We need a two-slice pop-up toaster for the mid-price shelf, to stand next to a kettle in small kitchens. Retailers want bright metal with gloss black, cancel, reheat and defrost, and seven browning levels: 80 seconds or less at the pale end, at least three minutes at the dark end. Plan on 100,000 a year at a factory cost of about €13. It has to take sliced bread up to 120 mm long, 105 mm tall and 12 to 25 mm thick. A 105 mm slice should finish standing 20 mm clear of the top, and it mustn't jump out.

Keep it within 300 mm long, 170 wide and 210 high, and under 2 kg without bread. It runs on 230 V and must draw less than 1 kW, because the kettle shares the socket. We buy the cord: 0.9 m, three cores of 0.75 mm², 6.5 mm over the sheath, with an earthed CEE 7/7 plug. Spare cord should tuck away, and the cord must stand a 60 N pull. It's Class I, to IEC 60335. The handle may stay down only while there is power. Heat must stop when the time is up, even with a slice jammed inside, and both live and neutral must be cut whenever the handle is up. Pressing it down should take no more than 20 N, but people will lean on it, so allow 50 N at the bottom. Crumbs must come out without tools.

We have injection moulding, presses with our own toolroom, laser cutting, CNC milling, welding and a paint line. Outside we can call on plating, die casting, springs and wire, rubber, electronics assembly and heating elements, plus the usual catalogue parts.

The designer's answer:

**What the bread and the socket ask for**

The largest slice is 120 x 105 x 25 mm, so each slot is 133 x 29 mm. The thinnest is 12 mm and must not lean against a live heater, so something has to close in on it.

I settle on 850 W. At 230 V that is 3.7 A and 62 ohms. At 240 V it becomes 850 x (240/230)² = 925 W, still under 1 kW.

The hard requirement is the jammed slice. Whatever carries the bread may stick, and the heat must still go off.

**Two slots side by side**

One long slot would give a slim body. But two slices are 240 mm, and the rod, magnet and timer need 65 mm at the control end. That is 305 mm before any clearance, over the 300 mm limit.

Side by side, the half width adds up like this: slot centre at 24.5 mm, outer heater card at 49, heat shield at 56, then 18.5 mm of air to the side panel, whose outer face is at 75. The body is 150 mm wide.

**A lever that can leave the bread behind**

The simple layout is one carriage with the shelves, the switch actuator and the latch on it. If bread jams, the contacts stay closed. I therefore split it in two. The lever carries the handle, the switch wedge and the magnet's keeper. The carriage carries the shelves. Both slide on one 5 mm stainless rod, and the lever's upper ear only pushes the carriage down.

Each has its own spring. At the bottom the carriage's pulls 4.6 N and the lever's 3.9 N. Against the lever's spring stand about 0.6 N of weight and an estimated 1.5 N of wedge friction, so the lever should rise alone, if the rod adds little.

The stroke is 65 mm. Up, a thin slice stands at 110 mm, so 105 mm of bread shows 110 + 105 - 189 = 26 mm. Down, its foot is at 45 mm, level with the lowest rows of ribbon. The carriage's ears span 89 mm. With the stroke under them and the lever's ear and a 4 mm silicone buffer above, they set the height of 189 mm.

**Holding down only with power**

A mechanical hook would stay latched through a power cut, and the heat would return unattended. An electromagnet lets go by itself. The chosen one holds 30 N against 8.5 N of springs, and its poles are also the bottom stop. The keeper floats by 0.6 mm in its holder so that it can seat flat.

Each pole of the switch has a moving and a fixed blade of phosphor bronze. An insulating wedge spreads the two moving ones in the last 7 mm of travel. With the lever up, each pole is open by 3.5 mm.

**Heat, and keeping bread off it**

Three wound mica cards share the mains in series: 62, 106 and 62 V. A tap on one outer card gives the timer 12 V. A separate mains supply would do the same job but adds parts, so the €13 aim decides for the tap.

Four wire guards hinge at their feet. Cams on the carriage hold them open while it is up. As it goes down, light springs close them until their knees are 12 mm apart, or until they meet the bread. The shelf fingers form a V that centres the slice's foot.

Floor and heat shields are one U of 0.46 mm galvanised steel, tabbed into two end walls. The floor hangs 4 mm above the plastic deck. The walls' feet are screwed down 12 mm outside the chamber, away from the hottest steel. A 142 °C thermal fuse lies on the deck, because the base is what it protects.

**A shell from coil**

A one-piece hood would be a draw of nearly 170 mm, with polishing afterwards. Instead, a U-shaped band bent from bright ferritic stainless covers the top and ends, and two shallow panels close the sides. The panels are painted mild steel, which gives the gloss black for less than stainless, and one pressing fits both sides.

Sheet is 0.46 mm throughout the shell. The band and panels weigh about 0.6 kg; at 0.8 mm they would gain about 0.4 kg and take the toaster past 2 kg.

The base is flame-retardant polypropylene with walls of about 2 mm. It carries the chamber, switch, magnet and cord clamp, and an aluminium crumb tray that slides out at the rear. Under each long edge a keeper with three lugs grips spare cord.

**Processes at 100,000 a year**

- Thin sheet parts run in progressive dies. Flat ones such as the latch plate and keeper come from compound dies. Guide holes have 0.2 mm of play all round.
- The side panels and slot plate are drawn, then pierced, so their edges have generous radii.
- Plastic parts are moulded with draft and cored bosses. The wedge, keeper holder, switch block and surround are glass-filled PBT V0, as they sit near live parts or heat.
- Guards and rails are stainless wire, joined by resistance welding.
- Heater cards, magnet, fuse, potentiometer, push switches, cord and screws are bought.

**Putting it together**

The base gets its pads, cord, switch, magnet and fuse. On the bench, shelves are riveted to the cross plate, and the slider to the latch plate. The chamber is built with cards and guards between its end walls, and the slot plate closes the top. Carriage and lever go in from the front, the rod drops through both, and the springs are hooked on. The chamber is then screwed to the base.

The controls go into the band, then the panels lock on its tabs. The shell is held 40 mm up while the earth leads and timer plug are pushed on, then lowered and screwed from below. Handle and tray come last.

**Check against the brief**

- Size: met, 273 x 150 x 189 mm over dial and tray grip, inside 300 x 170 x 210 mm.
- Mass: estimated at 1.7 kg, to be weighed.
- Bread: met. The open guards leave 28.4 mm for a 25 mm slice, the slots 133 mm for 120 mm, and a lowered 105 mm slice ends at least 34 mm below the top.
- Standing 20 mm clear: missed. It is 26 mm with the carriage fully up, but with heavy slices or a dry rod, a handle let up slowly may leave it 10 to 25 mm low. The carriage's spring must pull harder near the top, enough for two thick slices on a dry rod, which I put at about 3.6 N, with the hand force still within 20 N. The present spring pulls that much only when stretched by 126 x 3.6 / 4.6 = 99 mm, so two such slices may stop 99 - 61 = 38 mm low, with their tops 12 mm down inside the slots. A stronger coil spring in the same place won't do. Stretched by 61 mm up and 126 mm down, it would pull 3.6 x 126 / 61 = 7.4 N at the bottom, 2.8 N more than now, and take the 18 N at the handle's outer edge to about 21 N. A spring with a flatter pull, and the room for it, have to be worked out before release.
- Not jumping out: missed. A single light slice on an oiled rod could just clear its slot. Before release the carriage needs a damper that brakes only its rise, at some cost against the €13. Its strength, matched to the stronger spring, and its place have to be worked out. The lever stays free of it, so that the switch still opens at once. The model still has the weaker carriage spring and no damper.
- Browning: seven levels, planned at 62 to 250 s. The timer's circuit is not drawn; it has to be worked out before release and the times tested.
- Bright metal and gloss black: met, with polished band and painted panels. The three buttons are there, but their functions wait for that circuit.
- Power: met at 230 V, with 850 W. Mains at its upper limit of 253 V would take it to about 1,030 W, over the limit. The buyer has to say whether 1 kW holds there too; if so, the cards must be rewound to under 826 W at 230 V.
- Hand force: 8.5 N of springs at the stop. As the wedge spreads the blades I estimate 14 N, and up to 18 N with rod friction when the handle is pressed at its outer edge. To be tested.
- 50 N lean: the lever's arm sees 50 x 36.5 / 20.5 = 89 MPa. The latch plate's neck sees about 130 MPa, close to yield for a soft coil. It needs a coil with a guaranteed higher yield, or a deeper neck, and then the test.
- Down only with power: the magnet lets go, but the lever's rise rests on the friction estimate below; to be tested.
- Both poles cut with the handle up: met, 3.5 mm each.
- Heat off with bread jammed: the lever's 3.9 N stands against about 2.1 N of weight and friction. The friction is an estimate without the rod's, which has to be added, so this is to be tested.
- Cord pull: the clamp squeezes the sheath by 1.3 mm; the 60 N is to be tested.
- Crumbs: met, with a pull-out tray.
- Spare cord: two keepers grip it; how much of the 0.9 m they take is to be tested.
- IEC 60335: to be tested. For Class I, chamber, band and panels are earthed from one stud. The magnet's live winding lies only 2 mm from the earthed latch plate, about 1 mm with all the lever's play, and relies on its taped insulation. Temperatures at the base's bosses, magnet and fuse need thermocouples.
- Cost: not costed; it must be, damper included, before release. The heater tap, painted panels, shared panel pressing and coil-fed sheet serve it.

design.py (build123d, millimetres) builds the pieces and their assembly, and ends with product, the parts list, where each made piece names the folder of its shop programs. Its other words: bodies: what moves as one, the first standing still; joins: how the copies of a body hold; joints: a tree, each at 0 in the pose drawn; holds_by: the pair that keeps a setting, or hand, or load; stops: copies that meet at the end of a range; followers: pushed along until they touch; springs: their two ends; cables: drawn only; order: each copy with the way it comes from, and how far; show: about six seconds of the product at work; comes_out: pulls right out; prop: only held or worked on; limbs: a latch, tab or flap that bends as part of its piece; yearly: how many are made in a year; spec: the ratings, loads, sizes and flows of such a product. Part 1 of 2:

FILE: design.py
"""Two-slice pop-up toaster, 230 V 850 W. The controls are at the -x end."""
from math import cos, pi, radians, sin, tan

from build123d import *


# Shell
LENGTH, WIDTH, HEIGHT = 252, 150, 189
END, SIDE = LENGTH / 2, WIDTH / 2
CORNER, EDGE = 30, 8  # radii of the top corners and of the panels' edge
BAND = SIDE - EDGE  # half width of the polished band
DECK, ARCH, FOOT_X, FOOT_Y, FOOT_SLOPE = 20, 9.5, 88, 54, 8
SLOT_L, SLOT_W, SLOT_R, SLOT_X, SLOT_Y, ROLL = 133, 29, 3.5, 10.5, 24.5, 3.5
CHANNEL_W, CHANNEL_X, CHANNEL_Z, CHANNEL_R, LIP, PROUD, STRIP_Z = 44, -106, 72, 9, 2.5, 0.5, 53
DIAL_D, DIAL_Z, DIAL_OUT, DIAL_SWEEP, LEVELS, DIAL_SET = 30, 50, 15, 270, 7, 45
BUTTON_D, BEZEL_D, BUTTON_Y, BUTTON_Z = 11, 16, 42, (90, 66.5, 43)  # cancel, reheat, defrost
HANDLE_W, HANDLE_H, HANDLE_Z = 42, 8, 148
LUG_X, LUG_PITCH, LUG_Y = 20, 8.8, 62  # cord keeper
TOAST_L, TOAST_H, TOAST_T, TOAST_X = 116, 104, 12, 7

# Stock and fits
T, END_T, THICK, SHELF_T, BLADE_T, WALL, WIRE = 0.46, 0.61, 1.52, 1.21, 0.38, 2, 1.6
FIT, PLAY, GAP, DRAFT = 0.05, 0.2, 0.3, 1
PILOT, CLEAR, LOOSE, SMALL_PILOT, SMALL_CLEAR = 2.3, 3.2, 3.5, 1.75, 2.5  # for ST2.9, M3 and ST2.2 screws
BEND = 2 * T  # outside radius of a bend in thin sheet

# Fixings of the shell
SKIRT, TAB_X, TAB_Z, TAB_W, TAB_L, CLIP_T = 57, (-70, 0, 70), 32, 8, 4, 0.5
PANEL_SLOT, PANEL_LIFT, PANEL_EARTH, BAND_EARTH = (BAND - 0.3, TAB_W + 0.6, 1), 5, (END - BEND - PLAY, 62, 56), (115, 30, DECK + T)
FRONT_SCREWS, REAR_SCREWS, SURROUND_SCREW = [(-120, -33), (-120, 33)], [(118, -50), (118, 50)], (-120, 0)
PADS, PAD_D, PAD_H = [(x, y) for x in (-110, 110) for y in (-61, 61)], 10, 4
KEEPER_SCREW_Y, CORD_D, CORD_X, CORD_HOLE, CORD_HOLE_D = 52, 6.5, -102.5, (-97.5, 59), 9
CLAMP_Y, CLAMP_PITCH, CLAMP_H, CLAMP_GROOVE = 45, 13, 5.5, 1.5
TRAY_X, TRAY_W, TRAY_Z, TRAY_H, TRAY_NOSE, TRAY_T, WELL_Z, STUD_Y = (-59, 122), 85, 12, 7.7, 5, 0.61, 11, 25
CATCH_ROOT, CATCH_X, CATCH_W = 92, 112, 12

# Toasting chamber
CHAMBER_L, SHIELD_Y, WALL_Y, FLOOR, ROOF, SINK = 143, 56, 62, 24, HEIGHT - 2 * T, 2.6
FRONT, REAR = SLOT_X - CHAMBER_L / 2, SLOT_X + CHAMBER_L / 2
SEAT = FLOOR + END_T  # top of the end walls' feet
WALL_TAB_Z, WALL_FOOT, WALL_FOOT_Y, ROOF_Y, ROOF_LAP = (42, 180), 12, 56, 50, 12
ROOF_FRONT, ROOF_REAR = CHANNEL_X + WALL + 0.4, REAR + ROOF_LAP
CARD_Y, CARD_Z, CARD_TAB_Z, CARD_TAB, CARD_T, TERMINAL, TERMINAL_Z = 2 * SLOT_Y, (38, 178), (48, 156), 12, 0.5, 11, 70
GUARD_Y, GUARD_PITCH, GUARD_LOW, GUARD_KNEE, GUARD_HOOP, GUARD_LEAN, GUARD_SWING = 15, 20, 36.5, 140, 28, 5, 4.3
RAIL_Y, PIVOT_Z, CAM_Z = GUARD_Y + WIRE - 0.03, 31, 131
PIVOT_OUT, CAM_OUT, RAIL_HEAD = 3, 8, (2.8, 1)  # how far the rails stand out of the chamber
SPRING_X = REAR + CAM_OUT - 3
CUTOUT, CUTOUT_L, CUTOUT_OFF, CUTOUT_LUG, EARTH_X, RING_ANGLES = (-68, -32), 24, 7, 1.6, -84.5, (150, 105, 60)

# Bread carriage and lever, which slide on one rod
STROKE, SHELF_Z, SHELF_EDGE, SHELF_H, SHELF_TENON, FINGER, FINGER_ANGLE = 65, 110, 107, 11, 4, 12.5, 55
SHELF_TENON_Z = (SHELF_EDGE - SHELF_H + SHELF_TENON / 2, SHELF_EDGE - SHELF_TENON / 2)
FINGER_SIN, FINGER_COS = sin(radians(FINGER_ANGLE)), cos(radians(FINGER_ANGLE))
FINGER_Z = SHELF_Z - (2 * SHELF_T + (TOAST_T / 2 - 1.5 * SHELF_T) * FINGER_COS) / FINGER_SIN  # their roots, with the slice's edges at SHELF_Z
PLATE_X, LATCH_X = FRONT - 5, -80  # backs of the cross plate and of the latch plate
FACE_X = LATCH_X - THICK
ROD_D, ROD_X, ROD_Y, ROD_HEAD, EAR_W, BUFFER, BOUNCE = 5, -89.5, 9.5, (8, 2.2), 11, 4, 4  # BOUNCE: room to overshoot the top stop
ROD_L, ROD_TOP = 168, ROOF - SINK + T + ROD_HEAD[1]
EAR_Z, TENON_Z, TENON_W, OVERRUN = (110, ROOF - SINK - BUFFER), (119, 170), 6, 1
PLATE_EAR_Z = (SEAT + STROKE + OVERRUN, EAR_Z[1] - THICK)  # the lever's upper ear lies on the carriage's
RETURN_AT, RETURN_TOP = Vector(-74.5, 18, PLATE_EAR_Z[0] + THICK), 185
LEVER_AT, EYE_D, BRIDGE = Vector(LATCH_X - THICK / 2, -11.5, 112), 2.4, 2.4  # a spring's hook goes through an eye and round its bridge
ARM_X, ARM_Z, ARM_H, SOCKET, STEM_W, SNAP_Z, SNAP_T, BARB_X, BARB = -103, 141, 9, 13, 5.5, 155, 1.4, -92.5, 0.9
UNIT_Y, UNIT_SCREWS, UNIT_Z, LATCH_Z, WEDGE_W = 33, 10, 124, 115, 27  # wedge at -y, keeper at +y
KEEPER_L, KEEPER_W, KEEPER_T, KEEPER_FLOAT, MAGNET_X, MAGNET_PITCH = 24, 12, 1.52, 0.6, -88, 26
COIL_W, COIL_GAP = 13, 2  # the latch plate passes the magnet's winding with room for the lever's play

# Switch, wiring and timer
SWITCH_X, SWITCH_Z, SWITCH_EAR, SWITCH_PITCH = -92, 27, -102, 24
BLADE_W, BLADE_SCREW, BLADE_ROOT, KNEE, JOG, TAG_X = 8, 5, 1.6, 32, 5, 9
MOVING_Y, CONTACT_Z, CONTACT_H, CONTACT_GAP = 9.5, 40, 0.8, 3.5
FIXED_Y = MOVING_Y + BLADE_T + JOG + 2 * CONTACT_H + CONTACT_GAP
FENCE_X, FORK_GAP, RIB_T = -97.5, 1.8, 1.4
CORE_FORK, BOARD_FORK, HEATER_FORKS, EARTH_FORKS = (-102.5, 20), (-105.7, 20), [(-75, -2), (-75, 28)], [(x, 67) for x in (-64, 20, 92)]
BOARD_X, BOARD_T, BOARD_SCREWS = -111, 1.6, [(-22, 40), (29, 55), (50, 78)]
HEADER_Y, HEADER_Z, HEADER_PITCH = 22, 42, 2.5  # first pin of a JST XH header, four ways, which faces down
BOARD_OUTLINE = [(-47, 33), (28, 33), (28, 36), (55, 36), (55, 98), (28, 98), (28, 68), (-47, 68)]
INSIDE = -END + T  # inner face of the band at the control end
DIAL_X, FLANGE = INSIDE + WALL + 2, 1.2  # back of the dial
SHAFT_D, SHAFT_FLAT, SHAFT_L, SHAFT_SHOULDER, POT_SWEEP = 6, 4.5, 25, 13, 280
TACT_H, TACT_TRAVEL, BUTTON_PLAY = 9.5, 0.25, 0.5

X, Y, Z = Vector(1, 0, 0), Vector(0, 1, 0), Vector(0, 0, 1)
BOTH = (-1, 1)
UP = (Align.CENTER, Align.CENTER, Align.MIN)
SUB = Mode.SUBTRACT
WALL_SCREWS = [(x, s * WALL_FOOT_Y) for x in (FRONT - WALL_FOOT, REAR + WALL_FOOT) for s in BOTH]
MAGNET_SCREWS = [(MAGNET_X, UNIT_Y + s * MAGNET_PITCH / 2) for s in BOTH]
CLAMP_SCREWS = [(CORD_X + s * CLAMP_PITCH / 2, CLAMP_Y) for s in BOTH]
SWITCH_SCREWS = [(SWITCH_EAR, -UNIT_Y + s * SWITCH_PITCH / 2) for s in BOTH]
TERMINALS = [s * y for s in BOTH for y in (MOVING_Y + BLADE_T - BLADE_SCREW, FIXED_Y + BLADE_SCREW)]
TAG_SIDES = (1, -1, -1, 1)  # the way along x that each blade's solder tag points
SLOTS = [(SLOT_X, s * SLOT_Y) for s in BOTH]
EYE = (EYE_D + BRIDGE) / 2  # from a spring's axis to its eye
LEVER_EYES = [(LEVER_AT.X, LEVER_AT.Y + s * EYE) for s in BOTH]


def across(x):
    """The plane at x, drawn in (y, z)."""
    return Plane.YZ.offset(x)


def level(z):
    return Plane.XY.offset(z)


def outward(x, y=0, z=0):
    """A place whose z points out of the control end."""
    return Plane((x, y, z), -Y, -X).location


def span(u0, u1, v0, v1, r=0):
    """A rectangle between limits."""
    with BuildSketch() as s:
        with Locations(((u0 + u1) / 2, (v0 + v1) / 2)):
            Rectangle(abs(u1 - u0), abs(v1 - v0))
        if r:
            fillet(s.vertices(), r)
    return s.sketch


def block(x0, x1, y0, y1, z0, z1):
    with BuildPart() as p:
        with BuildSketch(level(z0)):
            add(span(x0, x1, y0, y1))
        extrude(amount=z1 - z0)
    return p.part


def flange(at, runs, turns, width, leg, t=T, r=None, lead=0, angle=90):
    """A bend and the leg after it. It starts at `at`, on the face inside the bend, `lead` beyond the sheet's edge."""
    r = r or t
    with BuildPart() as p:
        with BuildSketch(Plane(at, runs, runs.cross(turns))):
            with BuildLine():
                inner, outer = CenterArc((0, r), r, -90, angle), CenterArc((0, r), r + t, -90, angle)
                Polyline(inner @ 1, inner @ 1 + (inner % 1) * leg, outer @ 1 + (outer % 1) * leg, outer @ 1)
                Line(inner @ 0, outer @ 0)
            make_face()
            if lead:
                add(span(-lead, 0, -t, 0))
        extrude(amount=width / 2, both=True)
    return p.part


def tab(at, runs, turns, width, leg, t, lead, folded):
    """A joining tab: straight from the die, or folded over after fitting."""
    if folded:
        return flange(at, runs, turns, width, leg, t, lead=lead)
    with BuildPart() as p:
        with BuildSketch(Plane(at, runs, runs.cross(turns))):
            add(span(-lead, 0.75 * pi * t + leg, -t, 0))
        extrude(amount=width / 2, both=True)
    return p.part


def tenon(x, way, z, t, width, riveted):
    """A tenon from x through the cross plate: with its riveted head, or with the tail that makes the head."""
    far, head = x + way * THICK, 0.7
    tail = 0 if riveted else head * (t + 1) * (width + 1) / (t * width)
    with BuildPart() as p:
        add(block(x, far + way * tail, -t / 2, t / 2, z - width / 2, z + width / 2))
        if riveted:
            with Locations((far + way * head / 2, 0, z)):
                Box(head, t + 1, width + 1)
    return p.part


def hood(inset, y0, y1, bottom=0):
    """The solid under the shell's outline, `inset` inside it."""
    with BuildPart() as p:
        with BuildSketch(Plane.XZ.offset(-y1)) as s:
            add(span(inset - END, END - inset, bottom, HEIGHT - inset))
            fillet(s.vertices().group_by(Axis.Y)[-1], CORNER - inset)
        extrude(amount=y1 - y0)
    return p.part


# ---- Shell

def tray_well():
    """Its mouth is flared."""
    half, flare = TRAY_W / 2 + 0.4, 2.5
    with BuildPart() as p:
        with BuildSketch(level(WELL_Z)):
            Polygon((TRAY_X[0], 0), (END + 10, 0), (END + 10, half + flare), (END, half + flare), (END - flare, half), (TRAY_X[0], half), align=None)
            mirror(about=Plane.XZ)
        extrude(amount=DECK - WELL_Z, taper=-DRAFT)
    return p.part


def clip_seats():
    with BuildPart() as p:
        with Locations([(x, y, DECK) for x, y in REAR_SCREWS]):
            Box(12, 9, 2 * CLIP_T)
    return p.part


def make_base():
    under, sole = DECK - WALL, 0.6
    with BuildPart() as p:
        with BuildSketch(level(DECK)):
            RectangleRounded(LENGTH, WIDTH, EDGE)
        extrude(amount=sole - DECK, taper=DRAFT)
        with BuildSketch(level(under)):
            RectangleRounded(LENGTH - 5.2, WIDTH - 5.2, EDGE - 2.6)
        extrude(amount=-under, taper=-DRAFT, mode=SUB)
        # arches between the feet, and notches for the cord
        for plane, half in ((Plane.XZ, FOOT_X), (Plane.YZ, FOOT_Y)):
            with BuildSketch(plane):
                Polygon((-half, 0), (half, 0), (half - FOOT_SLOPE, ARCH), (FOOT_SLOPE - half, ARCH), align=None)
            extrude(amount=END + 1, both=True, mode=SUB)
        with BuildSketch(Plane.XZ):
            for s, r in ((-1, 3), (1, 4)):
                with Locations((LUG_X + s * LUG_PITCH / 2, ARCH - 0.5)):
                    Circle(r)
        extrude(amount=SIDE + 1, both=True, mode=SUB)
        # well for the crumb tray, which rides over an air gap on two ramped ribs
        with BuildSketch(level(under)):
            add(span(TRAY_X[0] - WALL - 0.1, END - 1, -TRAY_W / 2 - 2.5, TRAY_W / 2 + 2.5))
            add(span(END - 4, END - 1, -TRAY_W / 2 - 5, TRAY_W / 2 + 5))
        extrude(amount=WELL_Z - WALL - under, taper=DRAFT)
        add(tray_well(), mode=SUB)
        for s in BOTH:
            with BuildSketch(Plane.XZ.offset(s * (TRAY_W / 2 - 4))):
                Polygon((TRAY_X[0] + 2, WELL_Z), (END - 1, WELL_Z), (END - 6, TRAY_Z), (TRAY_X[0] + 2, TRAY_Z), align=None)
            extrude(amount=RIB_T / 2, both=True)
        # a tongue in the well's floor, whose pip clicks into the tray
        with BuildSketch(level(WELL_Z)):
            add(span(CATCH_ROOT, CATCH_X + 5.5, -CATCH_W / 2 - 1.5, CATCH_W / 2 + 1.5))
            add(span(CATCH_ROOT, CATCH_X + 4, -CATCH_W / 2, CATCH_W / 2), mode=SUB)
        extrude(amount=-WALL, mode=SUB)
        with Locations((CATCH_X, 0, WELL_Z)):
            Cone(3.6, 1.4, 2.2, align=UP)
        # inner cheeks of the feet
        with BuildSketch(level(under)):
            with GridLocations(2 * (END - 8.5), 2 * (FOOT_Y + 1.2), 2, 2):
                Rectangle(14, 1.6)
        extrude(amount=1.2 - under, taper=DRAFT / 2)
        # posts with ribbed pockets for the pads
        with Locations([(x, y, 1.5) for x, y in PADS]):
            Cone(6.7, 7, under - 1.5, align=UP)
        with BuildSketch(level(1.5)):
            with Locations(PADS):
                Circle(PAD_D / 2 - 0.25)
                with PolarLocations(PAD_D / 2, 6):
                    Circle(0.6, mode=SUB)
        extrude(amount=PAD_H - 1.5, mode=SUB)
        with Locations([(x, y, PAD_H + WALL) for x, y in PADS]):
            Cone(4.8, 5.05, DECK - PAD_H - WALL, align=UP, mode=SUB)
        # screw bosses and the rod's socket
        raised = WALL_SCREWS + MAGNET_SCREWS + CLAMP_SCREWS
        keepers = [(LUG_X, s * KEEPER_SCREW_Y) for s in BOTH]
        with Locations([(x, y, DECK) for x, y in raised]):
            Cone(3, 2.9, FLOOR - DECK, align=UP)
        with Locations([(x, y, DECK) for x, y in keepers]):
            Cone(2.5, 2.4, 3.2, align=UP)
        with Locations([(x, y, under - 8) for x, y in raised + SWITCH_SCREWS + [CUTOUT]]):
            Cone(2.9, 3.05, 8, align=UP)
        with Locations((ROD_X, ROD_Y, DECK)):
            Cone(4.7, 4.6, FLOOR - DECK, align=UP)
            Cone(ROD_D / 2 + PLAY, ROD_D / 2 + GAP, FLOOR - DECK, align=UP, mode=SUB)
        with Locations([(x, y, under - 6.5) for x, y in raised + SWITCH_SCREWS + [CUTOUT]]):
            Cone(PILOT / 2 - 0.08, PILOT / 2 + 0.05, 13, align=UP, mode=SUB)
        with Locations([(x, y, under) for x, y in keepers]):
            Cylinder(SMALL_PILOT / 2, 6, align=UP, mode=SUB)
        # ribs that locate the side panels, forks that pinch the leads, and a ridge under the cord clamp
        with BuildSketch(level(DECK)):
            with GridLocations(70, 2 * (SIDE - T - GAP - 0.8), 3, 2):
                Rectangle(20, 1.6)
        extrude(amount=5, taper=5 * DRAFT)
        with BuildSketch(level(DECK)):
            with Locations(CORE_FORK, BOARD_FORK, *HEATER_FORKS, *[Location(at, 90) for at in EARTH_FORKS]):
                with GridLocations(FORK_GAP + RIB_T, 0, 2, 1):
                    Rectangle(RIB_T, 4)
        extrude(amount=7, taper=DRAFT)
        with BuildSketch(level(DECK)):  # a fence keeps the leads' slack off the lever and the carriage
            add(span(FENCE_X - 0.8, FENCE_X + 0.8, 0, 26))
        extrude(amount=22, taper=DRAFT / 2)
        add(block(CORD_X - 3, CORD_X + 3, CLAMP_Y - 0.7, CLAMP_Y + 0.7, DECK, DECK + 0.3))
        add(clip_seats(), mode=SUB)
        # air inlets, screw holes, and the cord's hole with rounded mouths
        with BuildSketch(level(under)):
            with Locations([(x, s * 60) for x in (*range(-56, 1, 8), *range(40, 81, 8)) for s in BOTH]):
                SlotOverall(18, 3, rotation=90)
            with Locations(CORD_HOLE):
                Circle(CORD_HOLE_D / 2)
            with Locations(SURROUND_SCREW):
                Circle(3.2)
            with Locations(FRONT_SCREWS + REAR_SCREWS):
                Circle(LOOSE / 2)
        extrude(amount=WALL, mode=SUB)
        fillet([e for e in p.edges().filter_by(GeomType.CIRCLE) if abs(2 * e.radius - CORD_HOLE_D) < 0.001], 0.8)
    return p.part


def window(grow):
    """The outline of the lever strip on the control end, drawn on upward."""
    half = CHANNEL_W / 2 + LIP + grow
    with BuildSketch() as s:
        add(span(-half, half, STRIP_Z, HEIGHT + 5))
        with Locations((0, STRIP_Z)):
            Circle(half)
    return s.sketch


def make_band(folded=True):
    hem, relief = DECK + BEND, (TAB_W + 1.6, 2 * (BEND + 0.3))
    with BuildPart() as p:
        add(hood(0, -BAND, BAND, hem))
        add(hood(T, -BAND, BAND), mode=SUB)
        with BuildSketch(level(HEIGHT)):
            with Locations(SLOTS):
                RectangleRounded(SLOT_L + 2 * ROLL, SLOT_W + 2 * ROLL, SLOT_R + ROLL)
            with Locations([(x, s * BAND) for x in TAB_X for s in BOTH]):
                Rectangle(*relief)
        extrude(amount=-T, mode=SUB)
        with BuildSketch(Plane.YZ):  # nicks beside the tabs
            with Locations([(s * BAND, TAB_Z) for s in BOTH]):
                Rectangle(*relief, rotation=90)
        extrude(amount=END, both=True, mode=SUB)
        # window for the lever strip and holes for the buttons
        half = CHANNEL_W / 2 + LIP + GAP
        with BuildSketch(level(STRIP_Z)):
            add(span(-END - 20, CHANNEL_X + WALL + 0.5, -half, half, CHANNEL_R + WALL))
        extrude(amount=HEIGHT, mode=SUB)
        with BuildSketch(across(-END)):
            with Locations((0, STRIP_Z)):
                Circle(half)
            with Locations([(BUTTON_Y, z) for z in BUTTON_Z]):
                Circle(BEZEL_D / 2 + GAP)
        extrude(amount=T, mode=SUB)
        # tabs into the side panels, the upper ones folded over after fitting, and feet
        fold = 95 * folded
        for s in BOTH:
            for x in TAB_X:
                add(flange((x, s * (BAND - BEND), HEIGHT - T), s * Y, -Z, TAB_W, TAB_L - 1.5 * T * radians(fold), lead=0.3, angle=90 + fold))
            for e in BOTH:
                add(flange((e * (END - T), s * (BAND - BEND), TAB_Z), s * Y, -e * X, TAB_W, TAB_L, lead=0.3))
            add(flange((s * (END - T), 0, hem), -Z, -s * X, 2 * SKIRT - 2, 12))
        with BuildSketch(level(DECK)):
            with Locations(FRONT_SCREWS + REAR_SCREWS + [SURROUND_SCREW]):
                Circle(LOOSE / 2)
            add(span(4 - END, BOARD_X + 2, HEADER_Y - 13, HEADER_Y + 5, 2))  # the way to the board's header
        extrude(amount=T, mode=SUB)
    return p.part


def panel_form(inset, y0=SKIRT, bottom=DECK + 0.1):
    """The solid inside the side panel's outer face, `inset` inside it."""
    with BuildPart() as p:
        add(hood(T + PLAY + inset, y0, SIDE - inset, bottom))
        rim = p.faces().sort_by(Axis.Y)[-1].edges().sort_by(Axis.Z)[1:]
        fillet(rim, EDGE - 0.5 - inset)
    return p.part


def make_side_panel():
    with BuildPart() as p:
        add(panel_form(0))
        add(panel_form(T, SKIRT - 1, DECK - 1), mode=SUB)
        # slots for the band's tabs: the panel goes in low, and locks on all five as it is lifted
        y, long, wide = PANEL_SLOT
        with BuildSketch(level(HEIGHT)):
            with Locations([(x, y) for x in TAB_X]):
                RectangleRounded(long, wide, 0.25)
        extrude(amount=-1.5, mode=SUB)
        with BuildSketch(Plane.YZ):
            with Locations((y, TAB_Z)):
                RectangleRounded(wide, long, 0.25)
            add(span(SKIRT - 1, y + wide / 2, TAB_Z + PANEL_LIFT - long / 2, TAB_Z + PANEL_LIFT + long / 2, 0.25))
        extrude(amount=END, both=True, mode=SUB)
    return p.part


def slot_form(down, margin=0):
    """The solid under the slot plate's upper face, or under the face `down` below it."""
    top, lean = HEIGHT - T - down, 35
    grow = down * tan(radians((90 - lean) / 2))
    throat = ROLL - 1.05 + grow
    with BuildPart() as p:
        add(block(-END - 20, END, -SIDE - 10, SIDE + 10, top - 20, top))
        with BuildSketch(level(top)):
            with Locations(SLOTS):
                RectangleRounded(SLOT_L + 2 * throat, SLOT_W + 2 * throat, SLOT_R + throat)
        extrude(amount=-SINK, taper=lean, mode=SUB)
        with BuildSketch(level(top)) as step:  # a step whose edge props the surround, with a bay for the rod and the lever's spring
            add(span(-END - 30, CORNER - END + grow, -SIDE - 15, SIDE + 15))
            add(span(-END, LEVER_AT.X + 5.5 + grow, -20 - grow, 20 + grow))
            fillet(step.vertices().group_by(Axis.X)[-1], 6 + grow)
            fillet([v for v in step.vertices() if v.X < CORNER - END + 1 and abs(v.Y) < SIDE], 6 - grow)
        extrude(amount=-SINK, taper=lean, mode=SUB)
        for z, r in ((top, 2 - down), (top - SINK, 1 + down)):
            fillet([e for e in p.edges() if abs(e.center().Z - z) < 0.01 and abs(e.center().X) < END - 1 and abs(e.center().Y) < SIDE], r)
        add(block(ROOF_FRONT - margin, ROOF_REAR + margin, -ROOF_Y - margin, ROOF_Y + margin, 0, HEIGHT), mode=Mode.INTERSECT)
    return p.part

def make_slot_plate():
    """Its drawn and pierced throats line the band's two slots"""
    with BuildPart() as p:
        add(slot_form(0))
        add(slot_form(T, 1), mode=SUB)
        with BuildSketch(level(HEIGHT)):
            with Locations(SLOTS):
                RectangleRounded(SLOT_L, SLOT_W, SLOT_R)
            with Locations((ROD_X, ROD_Y)):
                Circle(ROD_D / 2 + PLAY)
            with Locations(LEVER_EYES):
                Circle(EYE_D / 2)
        extrude(amount=-10, mode=SUB)
    return p.part

def channel(grow):
    """The hollow of the lever channel, or with `grow` the outside of its wall."""
    mouth, floor = INSIDE + WALL, CHANNEL_X + min(grow, WALL)
    with BuildPart() as p:
        with BuildSketch(across(mouth)) as s:
            add(span(-CHANNEL_W / 2 - grow, CHANNEL_W / 2 + grow, CHANNEL_Z - min(grow, WALL), HEIGHT + 5))
        extrude(amount=floor - mouth, taper=DRAFT)
        fillet(p.faces().sort_by(Axis.X)[-1].edges().filter_by(Axis.Z), CHANNEL_R + min(grow, WALL))
        extrude(s.sketch, amount=-10)
    return p.part


def surround_pilots():
    with BuildPart() as p:
        with Locations([(x, y, DECK) for x, y in FRONT_SCREWS + [SURROUND_SCREW]]):
            Cylinder(PILOT / 2, 10.2, align=UP)
    return p.part


def make_surround():
    """Lever channel, dial face and button bezels in one moulding, fitted from inside the band."""
    back, face = INSIDE + WALL, -END - PROUD
    with BuildPart() as p:
        add(channel(LIP))
        with BuildSketch(across(face)):
            add(window(0))
        extrude(amount=back - face)
        add(hood(T, -BAND, BAND) + Pos(-T - PROUD, 0, -1) * hood(T, -BAND, BAND), mode=Mode.INTERSECT)
        # flange behind the band
        with BuildSketch(across(INSIDE)):
            add(span(-28, 28, DECK + 2, HEIGHT - CORNER - 2, 2))
            add(span(-38, 38, DECK + 1.5, 34, 2))
            add(span(0, 55, DECK + 1.5, 102, 2))
        extrude(amount=WALL)
        with Locations([outward(INSIDE, BUTTON_Y, z) for z in BUTTON_Z]):
            Cone(BEZEL_D / 2, BEZEL_D / 2 - 0.05, T + PROUD, align=UP)
        add(channel(0), mode=SUB)
        # bosses for the board and for the screws from below
        with Locations([outward(BOARD_X, y, z) for y, z in BOARD_SCREWS]):
            Cone(2.8, 3, BOARD_X - back, align=UP)
            Cone(PILOT / 2 + 0.05, PILOT / 2 - 0.07, 12, align=UP, mode=SUB)
        with BuildSketch(across(back)):
            for _, y in FRONT_SCREWS + [SURROUND_SCREW]:
                add(span(y - 3, y + 3, DECK + T, DECK + 12))
        extrude(amount=FRONT_SCREWS[0][0] + 3 - back)
        add(surround_pilots(), mode=SUB)
        # holes for dial and buttons, ticks of the seven levels
        with BuildSketch(across(face)):
            with Locations((0, DIAL_Z)):
                Circle(DIAL_D / 2 + 0.5)
            with Locations([(BUTTON_Y, z) for z in BUTTON_Z]):
                Circle(BUTTON_D / 2 + 0.25)
        extrude(amount=back - face, mode=SUB)
        with BuildSketch(across(face)):
            with Locations((0, DIAL_Z)):
                with PolarLocations(DIAL_D / 2 + 3.8, LEVELS, 90 - DIAL_SWEEP / 2, DIAL_SWEEP, endpoint=True):
                    Rectangle(3.5, 1)
        extrude(amount=0.3, mode=SUB)
        # slot for the handle's stem, which keeps the lever from turning on its rod
        with BuildSketch(across(CHANNEL_X)):
            add(span(-STEM_W / 2 - GAP, STEM_W / 2 + GAP, ARM_Z - STROKE - 3, HANDLE_Z + HANDLE_H + BOUNCE, 1))
        extrude(amount=WALL, mode=SUB)
    return p.part


def handle_socket(out=0):
    """The socket for the lever's arm, tight at its floor, and the slit under the snap finger."""
    with BuildPart() as p:
        with BuildSketch(across(ARM_X)):
            add(span(0.02 - THICK / 2, THICK / 2 - 0.02, ARM_Z, ARM_Z + ARM_H))
        extrude(amount=SOCKET + out, taper=-DRAFT / 2)
        with BuildSketch(across(ARM_X + 2)):
            add(span(-STEM_W / 2 - 1, STEM_W / 2 + 1, ARM_Z + ARM_H + WALL, SNAP_Z - SNAP_T))
        extrude(amount=SOCKET - 2 + out, taper=-DRAFT / 2)
    return p.part


def make_handle():
    with BuildPart() as p:
        with BuildSketch(level(HANDLE_Z)) as s:
            add(span(-END, CHANNEL_X - 1, -HANDLE_W / 2, HANDLE_W / 2))
            fillet(s.vertices().group_by(Axis.X)[-1], CHANNEL_R)
            fillet(s.vertices().group_by(Axis.X)[0], 2.5)
        extrude(amount=HANDLE_H, taper=DRAFT)
        fillet(p.faces().sort_by(Axis.Z)[-1].edges(), 0.8)
        # cored from below; a stem reaches through the slot to the arm
        with BuildSketch(level(HANDLE_Z)):
            add(offset(s.sketch_local, -WALL, mode=Mode.PRIVATE))
        extrude(amount=HANDLE_H - WALL, taper=DRAFT, mode=SUB)
        with BuildSketch(level(HANDLE_Z)) as stem:
            add(span(CHANNEL_X - 4, ARM_X + SOCKET, -STEM_W / 2, STEM_W / 2))
        extrude(amount=SNAP_Z - HANDLE_Z, taper=DRAFT)
        extrude(stem.sketch, amount=ARM_Z - WALL - HANDLE_Z, taper=DRAFT)
        add(handle_socket(1), mode=SUB)
        with BuildSketch(Plane.XZ):  # the finger's barb is ramped both ways, so that a firm pull frees the handle
            Polygon((BARB_X, SNAP_Z), (BARB_X + 2.4, SNAP_Z), (BARB_X + 0.9, SNAP_Z + BARB), (BARB_X + 0.5, SNAP_Z + BARB), align=None)
        extrude(amount=STEM_W / 2 - 0.5, both=True)
    return p.part


def flatted(d, flat):
    with BuildSketch() as s:
        Circle(d / 2)
        add(span(-d, d, d / 2 - flat, -d), mode=SUB)
    return s.sketch


def make_dial():
    high, seat = DIAL_X + END + DIAL_OUT, 5.5
    hub = SHAFT_L - seat - (BOARD_X - DIAL_X)
    with BuildPart() as p:
        Cone(DIAL_D / 2, DIAL_D / 2 - 0.3, high, align=UP)
        fillet(p.edges().sort_by(Axis.Z)[-1], 1.2)
        Cylinder(DIAL_D / 2 + 2, FLANGE, align=UP)  # keeps it behind the surround
        with BuildSketch(level(high)):  # pointer
            with Locations((0, DIAL_D / 2 - 5)):
                SlotOverall(7, 1.6, rotation=90)
        extrude(amount=0.6)
        # hub for a 6 mm flatted potentiometer shaft
        Cone(DIAL_D / 2 - WALL, DIAL_D / 2 - WALL - 0.3, high - WALL, align=UP, mode=SUB)
        with Locations((0, 0, hub)):
            Cone(4.4, 4.6, high - WALL - hub, align=UP)
        with BuildSketch(level(hub)):
            add(flatted(SHAFT_D - 0.05, SHAFT_FLAT - 0.05))
        extrude(amount=seat, mode=SUB)
        with Locations((0, 0.75, hub)):
            Cone(2.2, 2, high - WALL - hub, align=UP, mode=SUB)
    return p.part


def make_button():
    high = WALL + T + PROUD + 1.2
    with BuildPart() as p:
        Cone(BUTTON_D / 2, BUTTON_D / 2 - 0.08, high, align=UP)
        fillet(p.edges().sort_by(Axis.Z)[-1], 0.6)
        # flange and stem
        with Locations((0, 0, -FLANGE)):
            Cylinder(BUTTON_D / 2 + FLANGE, FLANGE, align=UP)
            Cone(4, 3.9, high - 0.4, align=UP, mode=SUB)
        reach = BOARD_X - TACT_H - BUTTON_PLAY - INSIDE - WALL
        with Locations((0, 0, -reach)):
            Cone(1.2, 1.4, reach + high - 1.6, align=UP)
    return p.part


def make_cord_keeper():
    """Three lugs between which spare cord is pressed, in line with the base's notches."""
    with BuildPart() as p:
        with BuildSketch(level(DECK - WALL)):
            add(span(-LUG_PITCH - 3, LUG_PITCH + 3, KEEPER_SCREW_Y - 4, LUG_Y + 6, 2))
            with Locations((0, KEEPER_SCREW_Y)):
                Circle(SMALL_CLEAR / 2, mode=SUB)
        extrude(amount=-WALL)
        with BuildSketch(level(DECK - 2 * WALL)):
            with Locations([(k * LUG_PITCH, LUG_Y) for k in (-1, 0, 1)]):
                Rectangle(2.8, 10)
        extrude(amount=-13, taper=DRAFT)
        fillet(p.edges().group_by(Axis.Z)[0].filter_by(Axis.X), 4.5)
    return p.part


def make_cord_clamp():
    with BuildPart() as p:
        with BuildSketch():
            SlotOverall(CLAMP_PITCH + 7, 7)
        extrude(amount=CLAMP_H, taper=DRAFT)
        with GridLocations(CLAMP_PITCH, 0, 2, 1):
            Hole(CLEAR / 2)
        with Locations((0, 0, CLAMP_GROOVE - CORD_D / 2)):
            Cylinder(CORD_D / 2, 10, rotation=(90, 0, 0), mode=SUB)
    return p.part


def make_foot_pad():
    with BuildPart() as p:
        Cylinder(PAD_D / 2, PAD_H, align=UP)
    return p.part


def make_crumb_tray():
    """Its long sides, by which it is held, are hemmed, and slope down to a low nose that leads it in."""
    bend, slope = 2 * TRAY_T, 2.5
    x0, x1, half, top = TRAY_X[0] + bend, TRAY_X[1] - bend, TRAY_W / 2 - bend, TRAY_Z + TRAY_T
    middle, long, brim = (x0 + x1) / 2 - 4, x1 - x0 - 10, TRAY_Z + TRAY_H - bend
    with BuildPart() as p:
        add(block(x0, x1, -half, half, TRAY_Z, top))
        for s in BOTH:
            add(flange((middle, s * half, top), s * Y, Z, long, TRAY_H - 2 * bend, TRAY_T))
        chamfer(p.edges().filter_by(Axis.Y).group_by(Axis.Z)[-1].group_by(Axis.X)[0], slope)
        for s, x, high in zip(BOTH, (x0, x1), (TRAY_NOSE, TRAY_H)):
            add(flange((middle + slope / 2, s * (half + TRAY_T), brim), Z, -s * Y, long - slope, 2.5, TRAY_T, angle=175))
            add(flange((x, 0, top), s * X, Z, 2 * half - 2, high - bend, TRAY_T))
        with BuildSketch(across(TRAY_X[1])):
            with Locations([(s * STUD_Y, TRAY_Z + 4.3) for s in BOTH]):
                Circle(1.2)
        extrude(amount=-TRAY_T, mode=SUB)
        with Locations((CATCH_X, 0, TRAY_Z)):
            Cylinder(3, TRAY_T, align=UP, mode=SUB)
    return p.part


def make_tray_grip(staked=True):
    plate, head_d, head_h, stud_d = END + 3, 3.8, 0.9, 2.2
    with BuildPart() as p:
        with BuildSketch(across(plate)):
            add(span(-TRAY_W / 2, TRAY_W / 2, TRAY_Z - 5, DECK + 1, 2))
        extrude(amount=WALL)
        with BuildSketch(across(plate)):
            add(span(1 - TRAY_W / 2, TRAY_W / 2 - 1, TRAY_Z + 3.3, TRAY_Z + 5.3))
            for s in BOTH:
                add(span(s * STUD_Y - 1.2, s * STUD_Y + 1.2, TRAY_Z + 1.3, TRAY_Z + 7.3))
        extrude(amount=TRAY_X[1] - plate, taper=DRAFT / 2)
        with Locations([outward(TRAY_X[1], s * STUD_Y, TRAY_Z + 4.3) for s in BOTH]):
            Cylinder(stud_d / 2, TRAY_T + (0 if staked else head_h * (head_d / stud_d) ** 2), align=UP)
            if staked:
                with Locations((0, 0, TRAY_T)):
                    Cylinder(head_d / 2, head_h, align=UP)
    return p.part


# ---- Toasting chamber

def make_chamber(folded=True):
    """Floor and both heat shields in one U, tabbed into the end walls; it hangs clear of the base."""
    with BuildPart() as p:
        add(block(FRONT, REAR, BEND - SHIELD_Y, SHIELD_Y - BEND, FLOOR, FLOOR + T))
        for s in BOTH:
            add(flange((SLOT_X, s * (SHIELD_Y - BEND), FLOOR + T), s * Y, Z, CHAMBER_L, ROOF - 3 - FLOOR - BEND))
            for e, x in zip(BOTH, (FRONT, REAR)):
                for z in WALL_TAB_Z:
                    add(tab((x + e * (END_T - T), s * (SHIELD_Y - T), z), e * X, -s * Y, TAB_W, 3, T, END_T - T, folded))
        with BuildSketch(level(FLOOR)):
            with Locations(SLOTS):  # crumbs fall through
                RectangleRounded(SLOT_L - 8, SLOT_W, 3)
        extrude(amount=T, mode=SUB)
    return p.part


def end_wall(terminals):
    """Its inner face lies at x = 0; the top flange points to -x, and so do the feet, which lead the screws out into the cool air."""
    t = END_T
    low, high = FLOOR + 2 * t, ROOF - 2 * t
    with BuildPart() as p:
        with BuildSketch(Plane.YZ):
            add(span(-WALL_Y, WALL_Y, low, high))
            for s in BOTH:
                add(span(s * SLOT_Y - 1, s * SLOT_Y + 1, SHELF_EDGE - SHELF_H - STROKE - 2.5, SHELF_EDGE + BOUNCE), mode=SUB)
                for z in WALL_TAB_Z:
                    add(span(s * (SHIELD_Y - BEND), s * (SHIELD_Y + PLAY), z - TAB_W / 2 - PLAY, z + TAB_W / 2 + PLAY), mode=SUB)
                for g in BOTH:  # each guard's pivot, and the slot that it swings in
                    y, swing = s * SLOT_Y + g * RAIL_Y, (CAM_Z - PIVOT_Z) * tan(radians(GUARD_SWING))
                    with Locations((y, PIVOT_Z)):
                        Circle(WIRE / 2 + PLAY, mode=SUB)
                    with Locations((y - g * (swing - 1) / 2, CAM_Z)):
                        RectangleRounded(swing + 1 + WIRE, 3.2, 0.6, mode=SUB)
            with Locations([(k * CARD_Y, z) for k in (-1, 0, 1) for z in CARD_TAB_Z]):
                Rectangle(CARD_T + 2 * GAP, CARD_TAB + 2 * GAP, mode=SUB)
            with Locations([(k * CARD_Y, TERMINAL_Z) for k in terminals]):  # over 3 mm of air round the cards' live tails
                RectangleRounded(9, CARD_TAB + 6, 2, mode=SUB)
        extrude(amount=-t)
        add(flange((-t, 0, high), Z, -X, 2 * ROOF_Y, ROOF_LAP - 2 * t, t))
        for s in BOTH:
            add(flange((-t, s * WALL_FOOT_Y, low), -Z, -X, 2 * (WALL_Y - WALL_FOOT_Y), WALL_FOOT + 4 - 2 * t, t))
        with Locations([(-WALL_FOOT, s * WALL_FOOT_Y, FLOOR) for s in BOTH]):
            Cylinder(LOOSE / 2, t, align=UP, mode=SUB)
    return p.part


def make_rear_wall():
    """An apron closes the gap over the crumb tray and keeps the tray down; its tooth stops a tray that is upside down."""
    with BuildPart() as p:
        add(end_wall((-1, 0, 1)))
        with BuildSketch(Plane.YZ):
            add(span(-TRAY_W / 2 - 3, TRAY_W / 2 + 3, DECK + GAP, FLOOR + 2 * END_T))
            add(span(-5, 5, TRAY_Z + TRAY_NOSE + 1.2, FLOOR, 1))
        extrude(amount=-END_T)
    return p.part


def make_front_wall():
    t, lug = END_T, RETURN_TOP - END_T
    with BuildPart() as p:
        add(end_wall(BOTH))
        # branches of the slots, which let the shelves' fingers in
        with BuildSketch(Plane.YZ):
            with Locations([Location((y, FINGER_Z + 0.7), 90 + s * FINGER_ANGLE) for _, y in SLOTS for s in BOTH]):
                add(span(0, FINGER / FINGER_SIN + 1.5, -1.8, 1.8, 0.6))
        extrude(amount=-t, mode=SUB)
        # a tongue leads the rod into the base's socket, and one foot runs on to carry the earth stud
        add(flange((-t, ROD_Y, FLOOR + 2 * t), -Z, -X, EAR_W, FRONT - ROD_X + EAR_W / 2 - 2 * t, t))
        add(block(EARTH_X - FRONT - 5.5, -WALL_FOOT - 3, 2 * WALL_FOOT_Y - WALL_Y, WALL_Y, FLOOR, SEAT))
        for x, y, d in ((ROD_X, ROD_Y, ROD_D + 1), (EARTH_X, WALL_FOOT_Y, 4.1)):
            with Locations((x - FRONT, y, FLOOR)):
                Cylinder(d / 2, t, align=UP, mode=SUB)
        # lug for the return spring
        add(block(-ROOF_LAP, 0, RETURN_AT.Y - 6.5, RETURN_AT.Y + 6.5, lug - 1, ROOF), mode=SUB)
        add(flange((-t, RETURN_AT.Y, lug), Z, -X, 10, FRONT - RETURN_AT.X + BRIDGE / 2 - 2 * t, t, lead=1))
        with Locations((RETURN_AT.X + EYE - FRONT, RETURN_AT.Y, RETURN_TOP)):
            Cylinder(EYE_D / 2, t, align=UP, mode=SUB)
    return p.part


def make_guard_wire():
    """Eight upright legs joined by half-round bends. The upper hoops lean back to lead the slice in; the knees under them close to 12 mm."""
    legs, r, foot = [X * (k - 3.5) * GUARD_PITCH for k in range(8)], GUARD_PITCH / 2, Z * (PIVOT_Z - 3)
    lean = Z.rotate(Axis.X, -GUARD_LEAN)
    low, knee, high = Z * GUARD_LOW, Z * GUARD_KNEE, Z * GUARD_KNEE + lean * GUARD_HOOP
    with BuildPart() as p:
        with BuildLine() as path:
            for k, leg in enumerate(legs):
                FilletPolyline(leg + (foot if k in (0, 7) else low), leg + knee, leg + high, radius=r)
            for k, leg in enumerate(legs[:-1]):
                at, way = ((leg + high, lean), (leg + low, -Z))[k % 2]
                ThreePointArc(at, at + (X + way) * r, at + X * 2 * r)
        with BuildSketch(Plane(legs[0] + foot)):
            Circle(WIRE / 2)
        sweep(path=path.wire())
    return p.part


def rod(d, length):
    with BuildPart() as p:
        Cylinder(d / 2, length, align=UP)
    return p.part


def make_pivot_rail():
    return rod(WIRE, CHAMBER_L + 2 * PIVOT_OUT)


def headed(d, length, head_d, head_h):
    with BuildPart() as p:
        Cylinder(d / 2, length, align=UP)
        with Locations((0, 0, length - head_h)):
            Cylinder(head_d / 2, head_h, align=UP)
    return p.part


def make_cam_rail():
    """Its front end rides on the cam; the head at its rear end keeps the spring's hook on."""
    return headed(WIRE, CHAMBER_L + 2 * CAM_OUT, *RAIL_HEAD)


def tube(outer, bore, length):
    with BuildPart() as p:
        Cylinder(outer / 2, length, align=UP)
        Cylinder(bore / 2, length, align=UP, mode=SUB)
    return p.part


GUARD_SPRING = dict(wire=0.2, outer=3.2, active_coils=44, free_length=14.5, fitted_length=2 * RAIL_Y - WIRE, ends="hooks")
RETURN_SPRING = dict(wire=0.5, outer=8.2, active_coils=38, free_length=32, fitted_length=RETURN_TOP - RETURN_AT.Z, ends="hooks")
# 1.1 N up, 3.9 N down: it draws the wedge out of the switch by itself
LEVER_SPRING = dict(wire=0.5, outer=6.5, active_coils=70, free_length=47, fitted_length=ROOF - SINK - LEVER_AT.Z, ends="hooks")


def coil(wire, outer, fitted_length, **_):
    return tube(outer, outer - 2 * wire, fitted_length)


def make_guard_spring():
    return coil(**GUARD_SPRING)


def make_return_spring():
    return coil(**RETURN_SPRING)


def make_lever_spring():
    return coil(**LEVER_SPRING)


# ---- Bread carriage and lever
# The lever carries the switch wedge and the magnet's keeper, and only pushes the carriage down. Each has its own spring,
# so the lever rises and opens both poles when the magnet lets go, even if bread jams the carriage.

def make_guide_rod():
    """It hangs by its head in the slot plate, under the band; its foot stands in the base's socket."""
    return headed(ROD_D, ROD_L, *ROD_HEAD)


def make_buffer():
    return tube(9.4, ROD_D + 2 * PLAY, BUFFER)


def make_shelf(riveted=True):
    """An upright blade whose fingers reach between the guards' legs, and form a V that centres the slice's foot."""
    t, low, relief = SHELF_T, SHELF_EDGE - SHELF_H, 0.6
    leg = (FINGER - 1.5 * t + t * FINGER_COS) / FINGER_SIN
    with BuildPart() as p:
        with BuildSketch(Plane.XZ) as blade:
            add(span(PLATE_X, REAR + 5, low, FINGER_Z - relief))
            add(span(PLATE_X, FRONT + 3, low, SHELF_EDGE))
            chamfer(blade.vertices().group_by(Axis.X)[-1], 2.5)
        extrude(amount=t / 2, both=True)
        for k in range(-3, 4):
            s = BOTH[k % 2]
            add(flange((SLOT_X + k * GUARD_PITCH, s * t / 2, FINGER_Z), Z, s * Y, 8, leg, t, lead=relief, angle=FINGER_ANGLE))
        for z in SHELF_TENON_Z:
            add(tenon(PLATE_X, -1, z, t, SHELF_TENON, riveted))
    return p.part


def make_cross_plate():
    """Carries the shelves, and runs on the rod by two ears. Its two cams hold the guards open while the carriage is up."""
    t, cam, post, close = THICK, RAIL_Y - WIRE / 2, 6.2, 8.5
    low, top = PLATE_EAR_Z[0] + 2 * t, PLATE_EAR_Z[1] - 2 * t
    shoulder, dwell, tip = CAM_Z - 1 - BOUNCE, CAM_Z + 8, CAM_Z + 42
    root, nose, near, far, eye = PLATE_X - 2 * t - 1, ROD_X - EAR_W / 2, ROD_Y - EAR_W / 2, ROD_Y + EAR_W / 2, RETURN_AT.Y + BRIDGE / 2
    with BuildPart() as p:
        with BuildSketch(across(PLATE_X)) as s:
            Polygon((0, low), (SLOT_Y + cam, low), (SLOT_Y + cam, dwell), (SLOT_Y + cam - close, tip), (SLOT_Y - cam + close, tip),
                    (SLOT_Y - cam, dwell), (SLOT_Y - cam, shoulder), (post, shoulder), (post, top), (0, top), align=None)
            mirror(about=Plane.YZ)
            fillet([v for v in s.vertices() if round(v.Y) in (round(low), shoulder, tip)], 1)
            with Locations([(e * SLOT_Y, z) for e in BOTH for z in SHELF_TENON_Z]):
                Rectangle(SHELF_T + 2 * PLAY, SHELF_TENON + PLAY, mode=SUB)
        extrude(amount=-t)
        # the lower ear takes the return spring; the upper one is cranked to pass the cam rails
        add(flange((PLATE_X - t, (near + eye) / 2, low), -Z, -X, eye - near, 1, t))
        add(flange((PLATE_X - t, 0, top), Z, -X, 2 * post, 1, t))
        with BuildSketch(level(PLATE_EAR_Z[0])):
            Polygon((root, near), (root, eye), (LATCH_X + 2, eye), (LATCH_X - 2, far), (nose, far), (nose, near), align=None)
            with Locations((RETURN_AT.X, RETURN_AT.Y - EYE)):
                Circle(EYE_D / 2, mode=SUB)
        with BuildSketch(level(PLATE_EAR_Z[1] - t)):
            Polygon((root, -post), (root, post), (LATCH_X, far), (nose, far), (nose, near), (LATCH_X + 2, near), align=None)
        extrude(amount=t)
        with Locations((ROD_X, ROD_Y, FLOOR)):
            Cylinder(ROD_D / 2 + PLAY, HEIGHT, align=UP, mode=SUB)
    return p.part

def make_slider(riveted=True):
    """Two ears run on the rod, the arm takes the handle, and two tenons are riveted into the latch plate."""
    t, front, root = THICK, ROD_X - EAR_W / 2, ARM_X + SOCKET + 0.5
    low, high = EAR_Z[0] + 2 * t, EAR_Z[1] - 2 * t
    with BuildPart() as p:
        with BuildSketch(Plane.XZ):
            add(span(front, FACE_X, low, high))
            add(span(ARM_X, root, ARM_Z, ARM_Z + ARM_H, 2))
            add(span(front - 2, root, ARM_Z - 4, ARM_Z, 1), mode=SUB)
            add(span(front - 2, root, ARM_Z + ARM_H, SNAP_Z + GAP, 1), mode=SUB)
            add(span(BARB_X, root, SNAP_Z - 3, SNAP_Z + 2.4, 1.4), mode=SUB)  # for the handle's barb
        extrude(amount=t / 2, both=True)
        for z, runs in ((low, -Z), (high, Z)):
            add(flange((ROD_X, t / 2, z), runs, Y, EAR_W, ROD_Y + EAR_W / 2 - 1.5 * t, t))
        with Locations((ROD_X, ROD_Y, EAR_Z[0])):
            Cylinder(ROD_D / 2 + PLAY, HEIGHT, align=UP, mode=SUB)
        for z in TENON_Z:
            add(tenon(FACE_X, 1, z, t, TENON_W, riveted))
    return p.part


def make_latch_plate():
    """Its wings carry the wedge and the keeper; the carriage's upper ear passes between the post and one wing."""
    belly, half, inner, neck = LEVER_AT.Z - 13, UNIT_Y + 9, 16.5, UNIT_Y - COIL_W / 2 - COIL_GAP
    roots = [(inner, LEVER_AT.Z), (neck, LATCH_Z)]  # the inside corners at each wing's neck
    with BuildPart() as p:
        with BuildSketch(across(LATCH_X)) as s:
            Polygon((0, belly), (neck, belly), (neck, LATCH_Z), (half, LATCH_Z), (half, UNIT_Z + 5), (inner, UNIT_Z + 5),
                    (inner, LEVER_AT.Z), (0, LEVER_AT.Z), align=None)
            mirror(about=Plane.YZ)
            add(span(-7, 3.2, belly, TENON_Z[1] + 6))
            fillet([v for v in s.vertices() if (round(abs(v.X), 1), round(v.Y, 1)) not in roots], 1)
            fillet([v for v in s.vertices() if (round(abs(v.X), 1), round(v.Y, 1)) in roots], 2)
            with Locations([(0, z) for z in TENON_Z]):
                Rectangle(THICK + PLAY, TENON_W + PLAY, mode=SUB)
            with Locations([(e * UNIT_Y + k * UNIT_SCREWS / 2, UNIT_Z) for e in BOTH for k in BOTH]):
                Circle(SMALL_CLEAR / 2, mode=SUB)
            with Locations((LEVER_AT.Y, LEVER_AT.Z - BRIDGE - EYE_D / 2)):
                Circle(EYE_D / 2, mode=SUB)
        extrude(amount=-THICK)
    return p.part


def make_wedge():
    """Spreads the two moving blades in the last 7 mm of the stroke."""
    long, half, nose = FACE_X - SWITCH_X + BLADE_W / 2 + 3, WEDGE_W / 2, MOVING_Y - 2
    with BuildPart() as p:
        with BuildSketch(across(0)) as s:
            Polygon((-nose, LATCH_Z), (nose, LATCH_Z), (half, LATCH_Z + 7), (half, UNIT_Z + 6), (-half, UNIT_Z + 6), (-half, LATCH_Z + 7), align=None)
        extrude(amount=-long, taper=DRAFT / 2)
        with BuildSketch(across(-WALL)):
            add(offset(s.sketch_local, -WALL, mode=Mode.PRIVATE))
        extrude(amount=-long, taper=-DRAFT / 2, mode=SUB)
        with Locations([outward(0, k * UNIT_SCREWS / 2, UNIT_Z) for k in BOTH]):
            Cone(2.5, 2.4, 7, align=UP)
            Cylinder(SMALL_PILOT / 2, 7, align=UP, mode=SUB)
    return p.part


def keeper_pocket(out=0):
    """The keeper's pocket, and the gap below it that the magnet's poles enter."""
    deep, half = KEEPER_W + 0.6, KEEPER_L / 2 + 0.3
    with BuildPart() as p:
        with BuildSketch(across(-deep)):
            add(span(-half, half, LATCH_Z, LATCH_Z + KEEPER_T + KEEPER_FLOAT))
            add(span(1.8 - half, half - 1.8, LATCH_Z - 3, LATCH_Z))
        extrude(amount=deep + out, taper=-DRAFT / 2)
    return p.part


def make_keeper_holder():
    """The keeper floats in it, so that it seats flat on the poles."""
    deep, half = KEEPER_W + 0.6, KEEPER_L / 2 + 2.2
    with BuildPart() as p:
        with BuildSketch(across(0)):
            add(span(-half, half, LATCH_Z - 1.8, UNIT_Z + 5, 1))
        extrude(amount=-deep - WALL, taper=DRAFT / 2)
        add(keeper_pocket(1), mode=SUB)
        with BuildSketch(across(-WALL)):
            add(span(WALL - half, half - WALL, LATCH_Z + KEEPER_T + KEEPER_FLOAT + WALL, UNIT_Z + 5 - WALL, 0.5))
        extrude(amount=-deep, taper=-DRAFT / 2, mode=SUB)
        with Locations([outward(0, k * UNIT_SCREWS / 2, UNIT_Z) for k in BOTH]):
            Cone(2.5, 2.4, 7, align=UP)
            Cylinder(SMALL_PILOT / 2, 7, align=UP, mode=SUB)
        with BuildSketch(across(-WALL)):  # a web behind the keeper's roof
            add(span(-0.7, 0.7, LATCH_Z + KEEPER_T + 1.5, UNIT_Z + 4))
        extrude(amount=1 - deep, taper=DRAFT / 2)
    return p.part


def make_keeper():
    with BuildPart() as p:
        with BuildSketch():
            RectangleRounded(KEEPER_W, KEEPER_L, 1)
        extrude(amount=KEEPER_T)
    return p.part


# ---- Switch and timer

def make_switch_block():
    high, ear, long = SWITCH_Z - DECK, SWITCH_EAR - SWITCH_X, 61
    with BuildPart() as p:
        with BuildSketch():
            RectangleRounded(13, long, 2)
        extrude(amount=high, taper=DRAFT)
        with BuildSketch():
            with Locations([(ear + 1, s * SWITCH_PITCH / 2) for s in BOTH]):
                RectangleRounded(9.6, 8, 2)
        extrude(amount=WALL)
        with BuildSketch():
            RectangleRounded(9.6, long - 3.4, 0.8)
        extrude(amount=high - WALL, taper=DRAFT, mode=SUB)
        with Locations([(0, y, 0.5) for y in TERMINALS]):
            Cone(2.35, 2.45, high - WALL - 0.5, align=UP)
            Cylinder(SMALL_PILOT / 2, high, align=UP, mode=SUB)
        with Locations([(ear, s * SWITCH_PITCH / 2, 0) for s in BOTH]):
            Cylinder(CLEAR / 2, WALL, align=UP, mode=SUB)
        with BuildSketch(level(high)):  # kerbs keep the blades from turning
            with Locations([(-side * (BLADE_W / 2 + 0.8), y) for y, side in zip(TERMINALS, TAG_SIDES)]):
                Rectangle(1.2, 6)
        extrude(amount=1)
        with BuildSketch(level(high)):  # barrier between live and neutral
            Rectangle(11, 1.4)
        extrude(amount=6, taper=DRAFT)
    return p.part


def blade(jog):
    """A contact blade: the upright's back lies at y = 0 and its foot, with a solder tag, points to +y."""
    t, knee = BLADE_T, [(0, KNEE), (-jog, KNEE + jog)] if jog else []
    with BuildPart() as p:
        with BuildSketch(Plane.YZ):
            with BuildLine():
                FilletPolyline((BLADE_SCREW + 3, 0), (0, 0), *knee, (-jog, CONTACT_Z + 3), radius=4 * t)
                offset(amount=t, side=Side.RIGHT)
            make_face()
        extrude(amount=BLADE_W / 2, both=True)
        add(block(0, TAG_X + 2, BLADE_SCREW - 2, BLADE_SCREW + 2, 0, t))
        for x, d in ((0, SMALL_CLEAR), (TAG_X, 1.6)):
            with Locations((x, BLADE_SCREW, 0)):
                Cylinder(d / 2, t, align=UP, mode=SUB)
        with Locations((0, -jog, CONTACT_Z)):
            Cylinder(0.8, 2, rotation=(90, 0, 0), mode=SUB)
    return p.part


def make_moving_blade():
    """Its contact is set back, clear of the wedge."""
    return blade(JOG)


def make_fixed_blade():
    return blade(0)


def make_timer_board():
    """Seen from the controls: its x is the product's -y, its y the product's z."""
    with BuildPart() as p:
        with BuildSketch() as s:
            Polygon(*[(-y, z) for y, z in reversed(BOARD_OUTLINE)], align=None)
            with Locations([(-y, z) for y, z in BOARD_SCREWS]):
                Circle(CLEAR / 2, mode=SUB)
            with Locations([(-0.5, DIAL_Z + s * 4.4) for s in BOTH]):  # the potentiometer's lugs
                SlotOverall(2.1, 1.8, mode=SUB)
        extrude(amount=BOARD_T)
    return p.part


# ---- Bought parts

def heater(faces, terminals):
    """A mica card wound with nickel-chromium ribbon; long tabs carry the terminal eyelets."""
    half = CHAMBER_L / 2 - 2 * PLAY
    with BuildPart() as p:
        with BuildSketch(Plane.XZ) as card:
            add(span(-half, half, *CARD_Z))
            with Locations([(0, z) for z in CARD_TAB_Z]):  # pointed tabs find the walls' slots
                Rectangle(2 * half + 8, CARD_TAB)
            chamfer(card.vertices().filter_by(lambda v: abs(v.X) > half + 1), 2.8)
            for e in terminals:
                add(span(0, e * (CHAMBER_L / 2 + TERMINAL + 3), TERMINAL_Z - CARD_TAB / 2, TERMINAL_Z + CARD_TAB / 2))
                with Locations([(e * (CHAMBER_L / 2 + TERMINAL), TERMINAL_Z + dz) for dz in (-3, 3)]):
                    Circle(0.9, mode=SUB)
        extrude(amount=CARD_T / 2, both=True)
        for s in faces:
            with BuildSketch(Plane.XZ.offset(-s * CARD_T / 2)):
                with Locations((0, 104)):
                    with GridLocations(0, 11, 1, 12):
                        Rectangle(2 * half - 10, 1)
                    with GridLocations(70, 0, 2, 1):
                        Rectangle(6, 128)
            extrude(amount=-s * 0.3)
    return p.part


def make_magnet():
    top = LATCH_Z - STROKE - FLOOR
    with BuildPart() as p:
        Box(8, MAGNET_PITCH + 7, 3, align=UP)
        with GridLocations(0, MAGNET_PITCH, 1, 2):
            Hole(CLEAR / 2)
        Box(6, 19, top - 3, align=UP)
        with Locations((0, 0, 6)):
            Box(12, COIL_W, top - 9, align=UP)
        with Locations((0, 0, top - 3)):
            Box(6, 6, 3, align=UP)
            with GridLocations(0, 16, 1, 2):
                Box(6, 3, 3, align=UP)
    return p.part
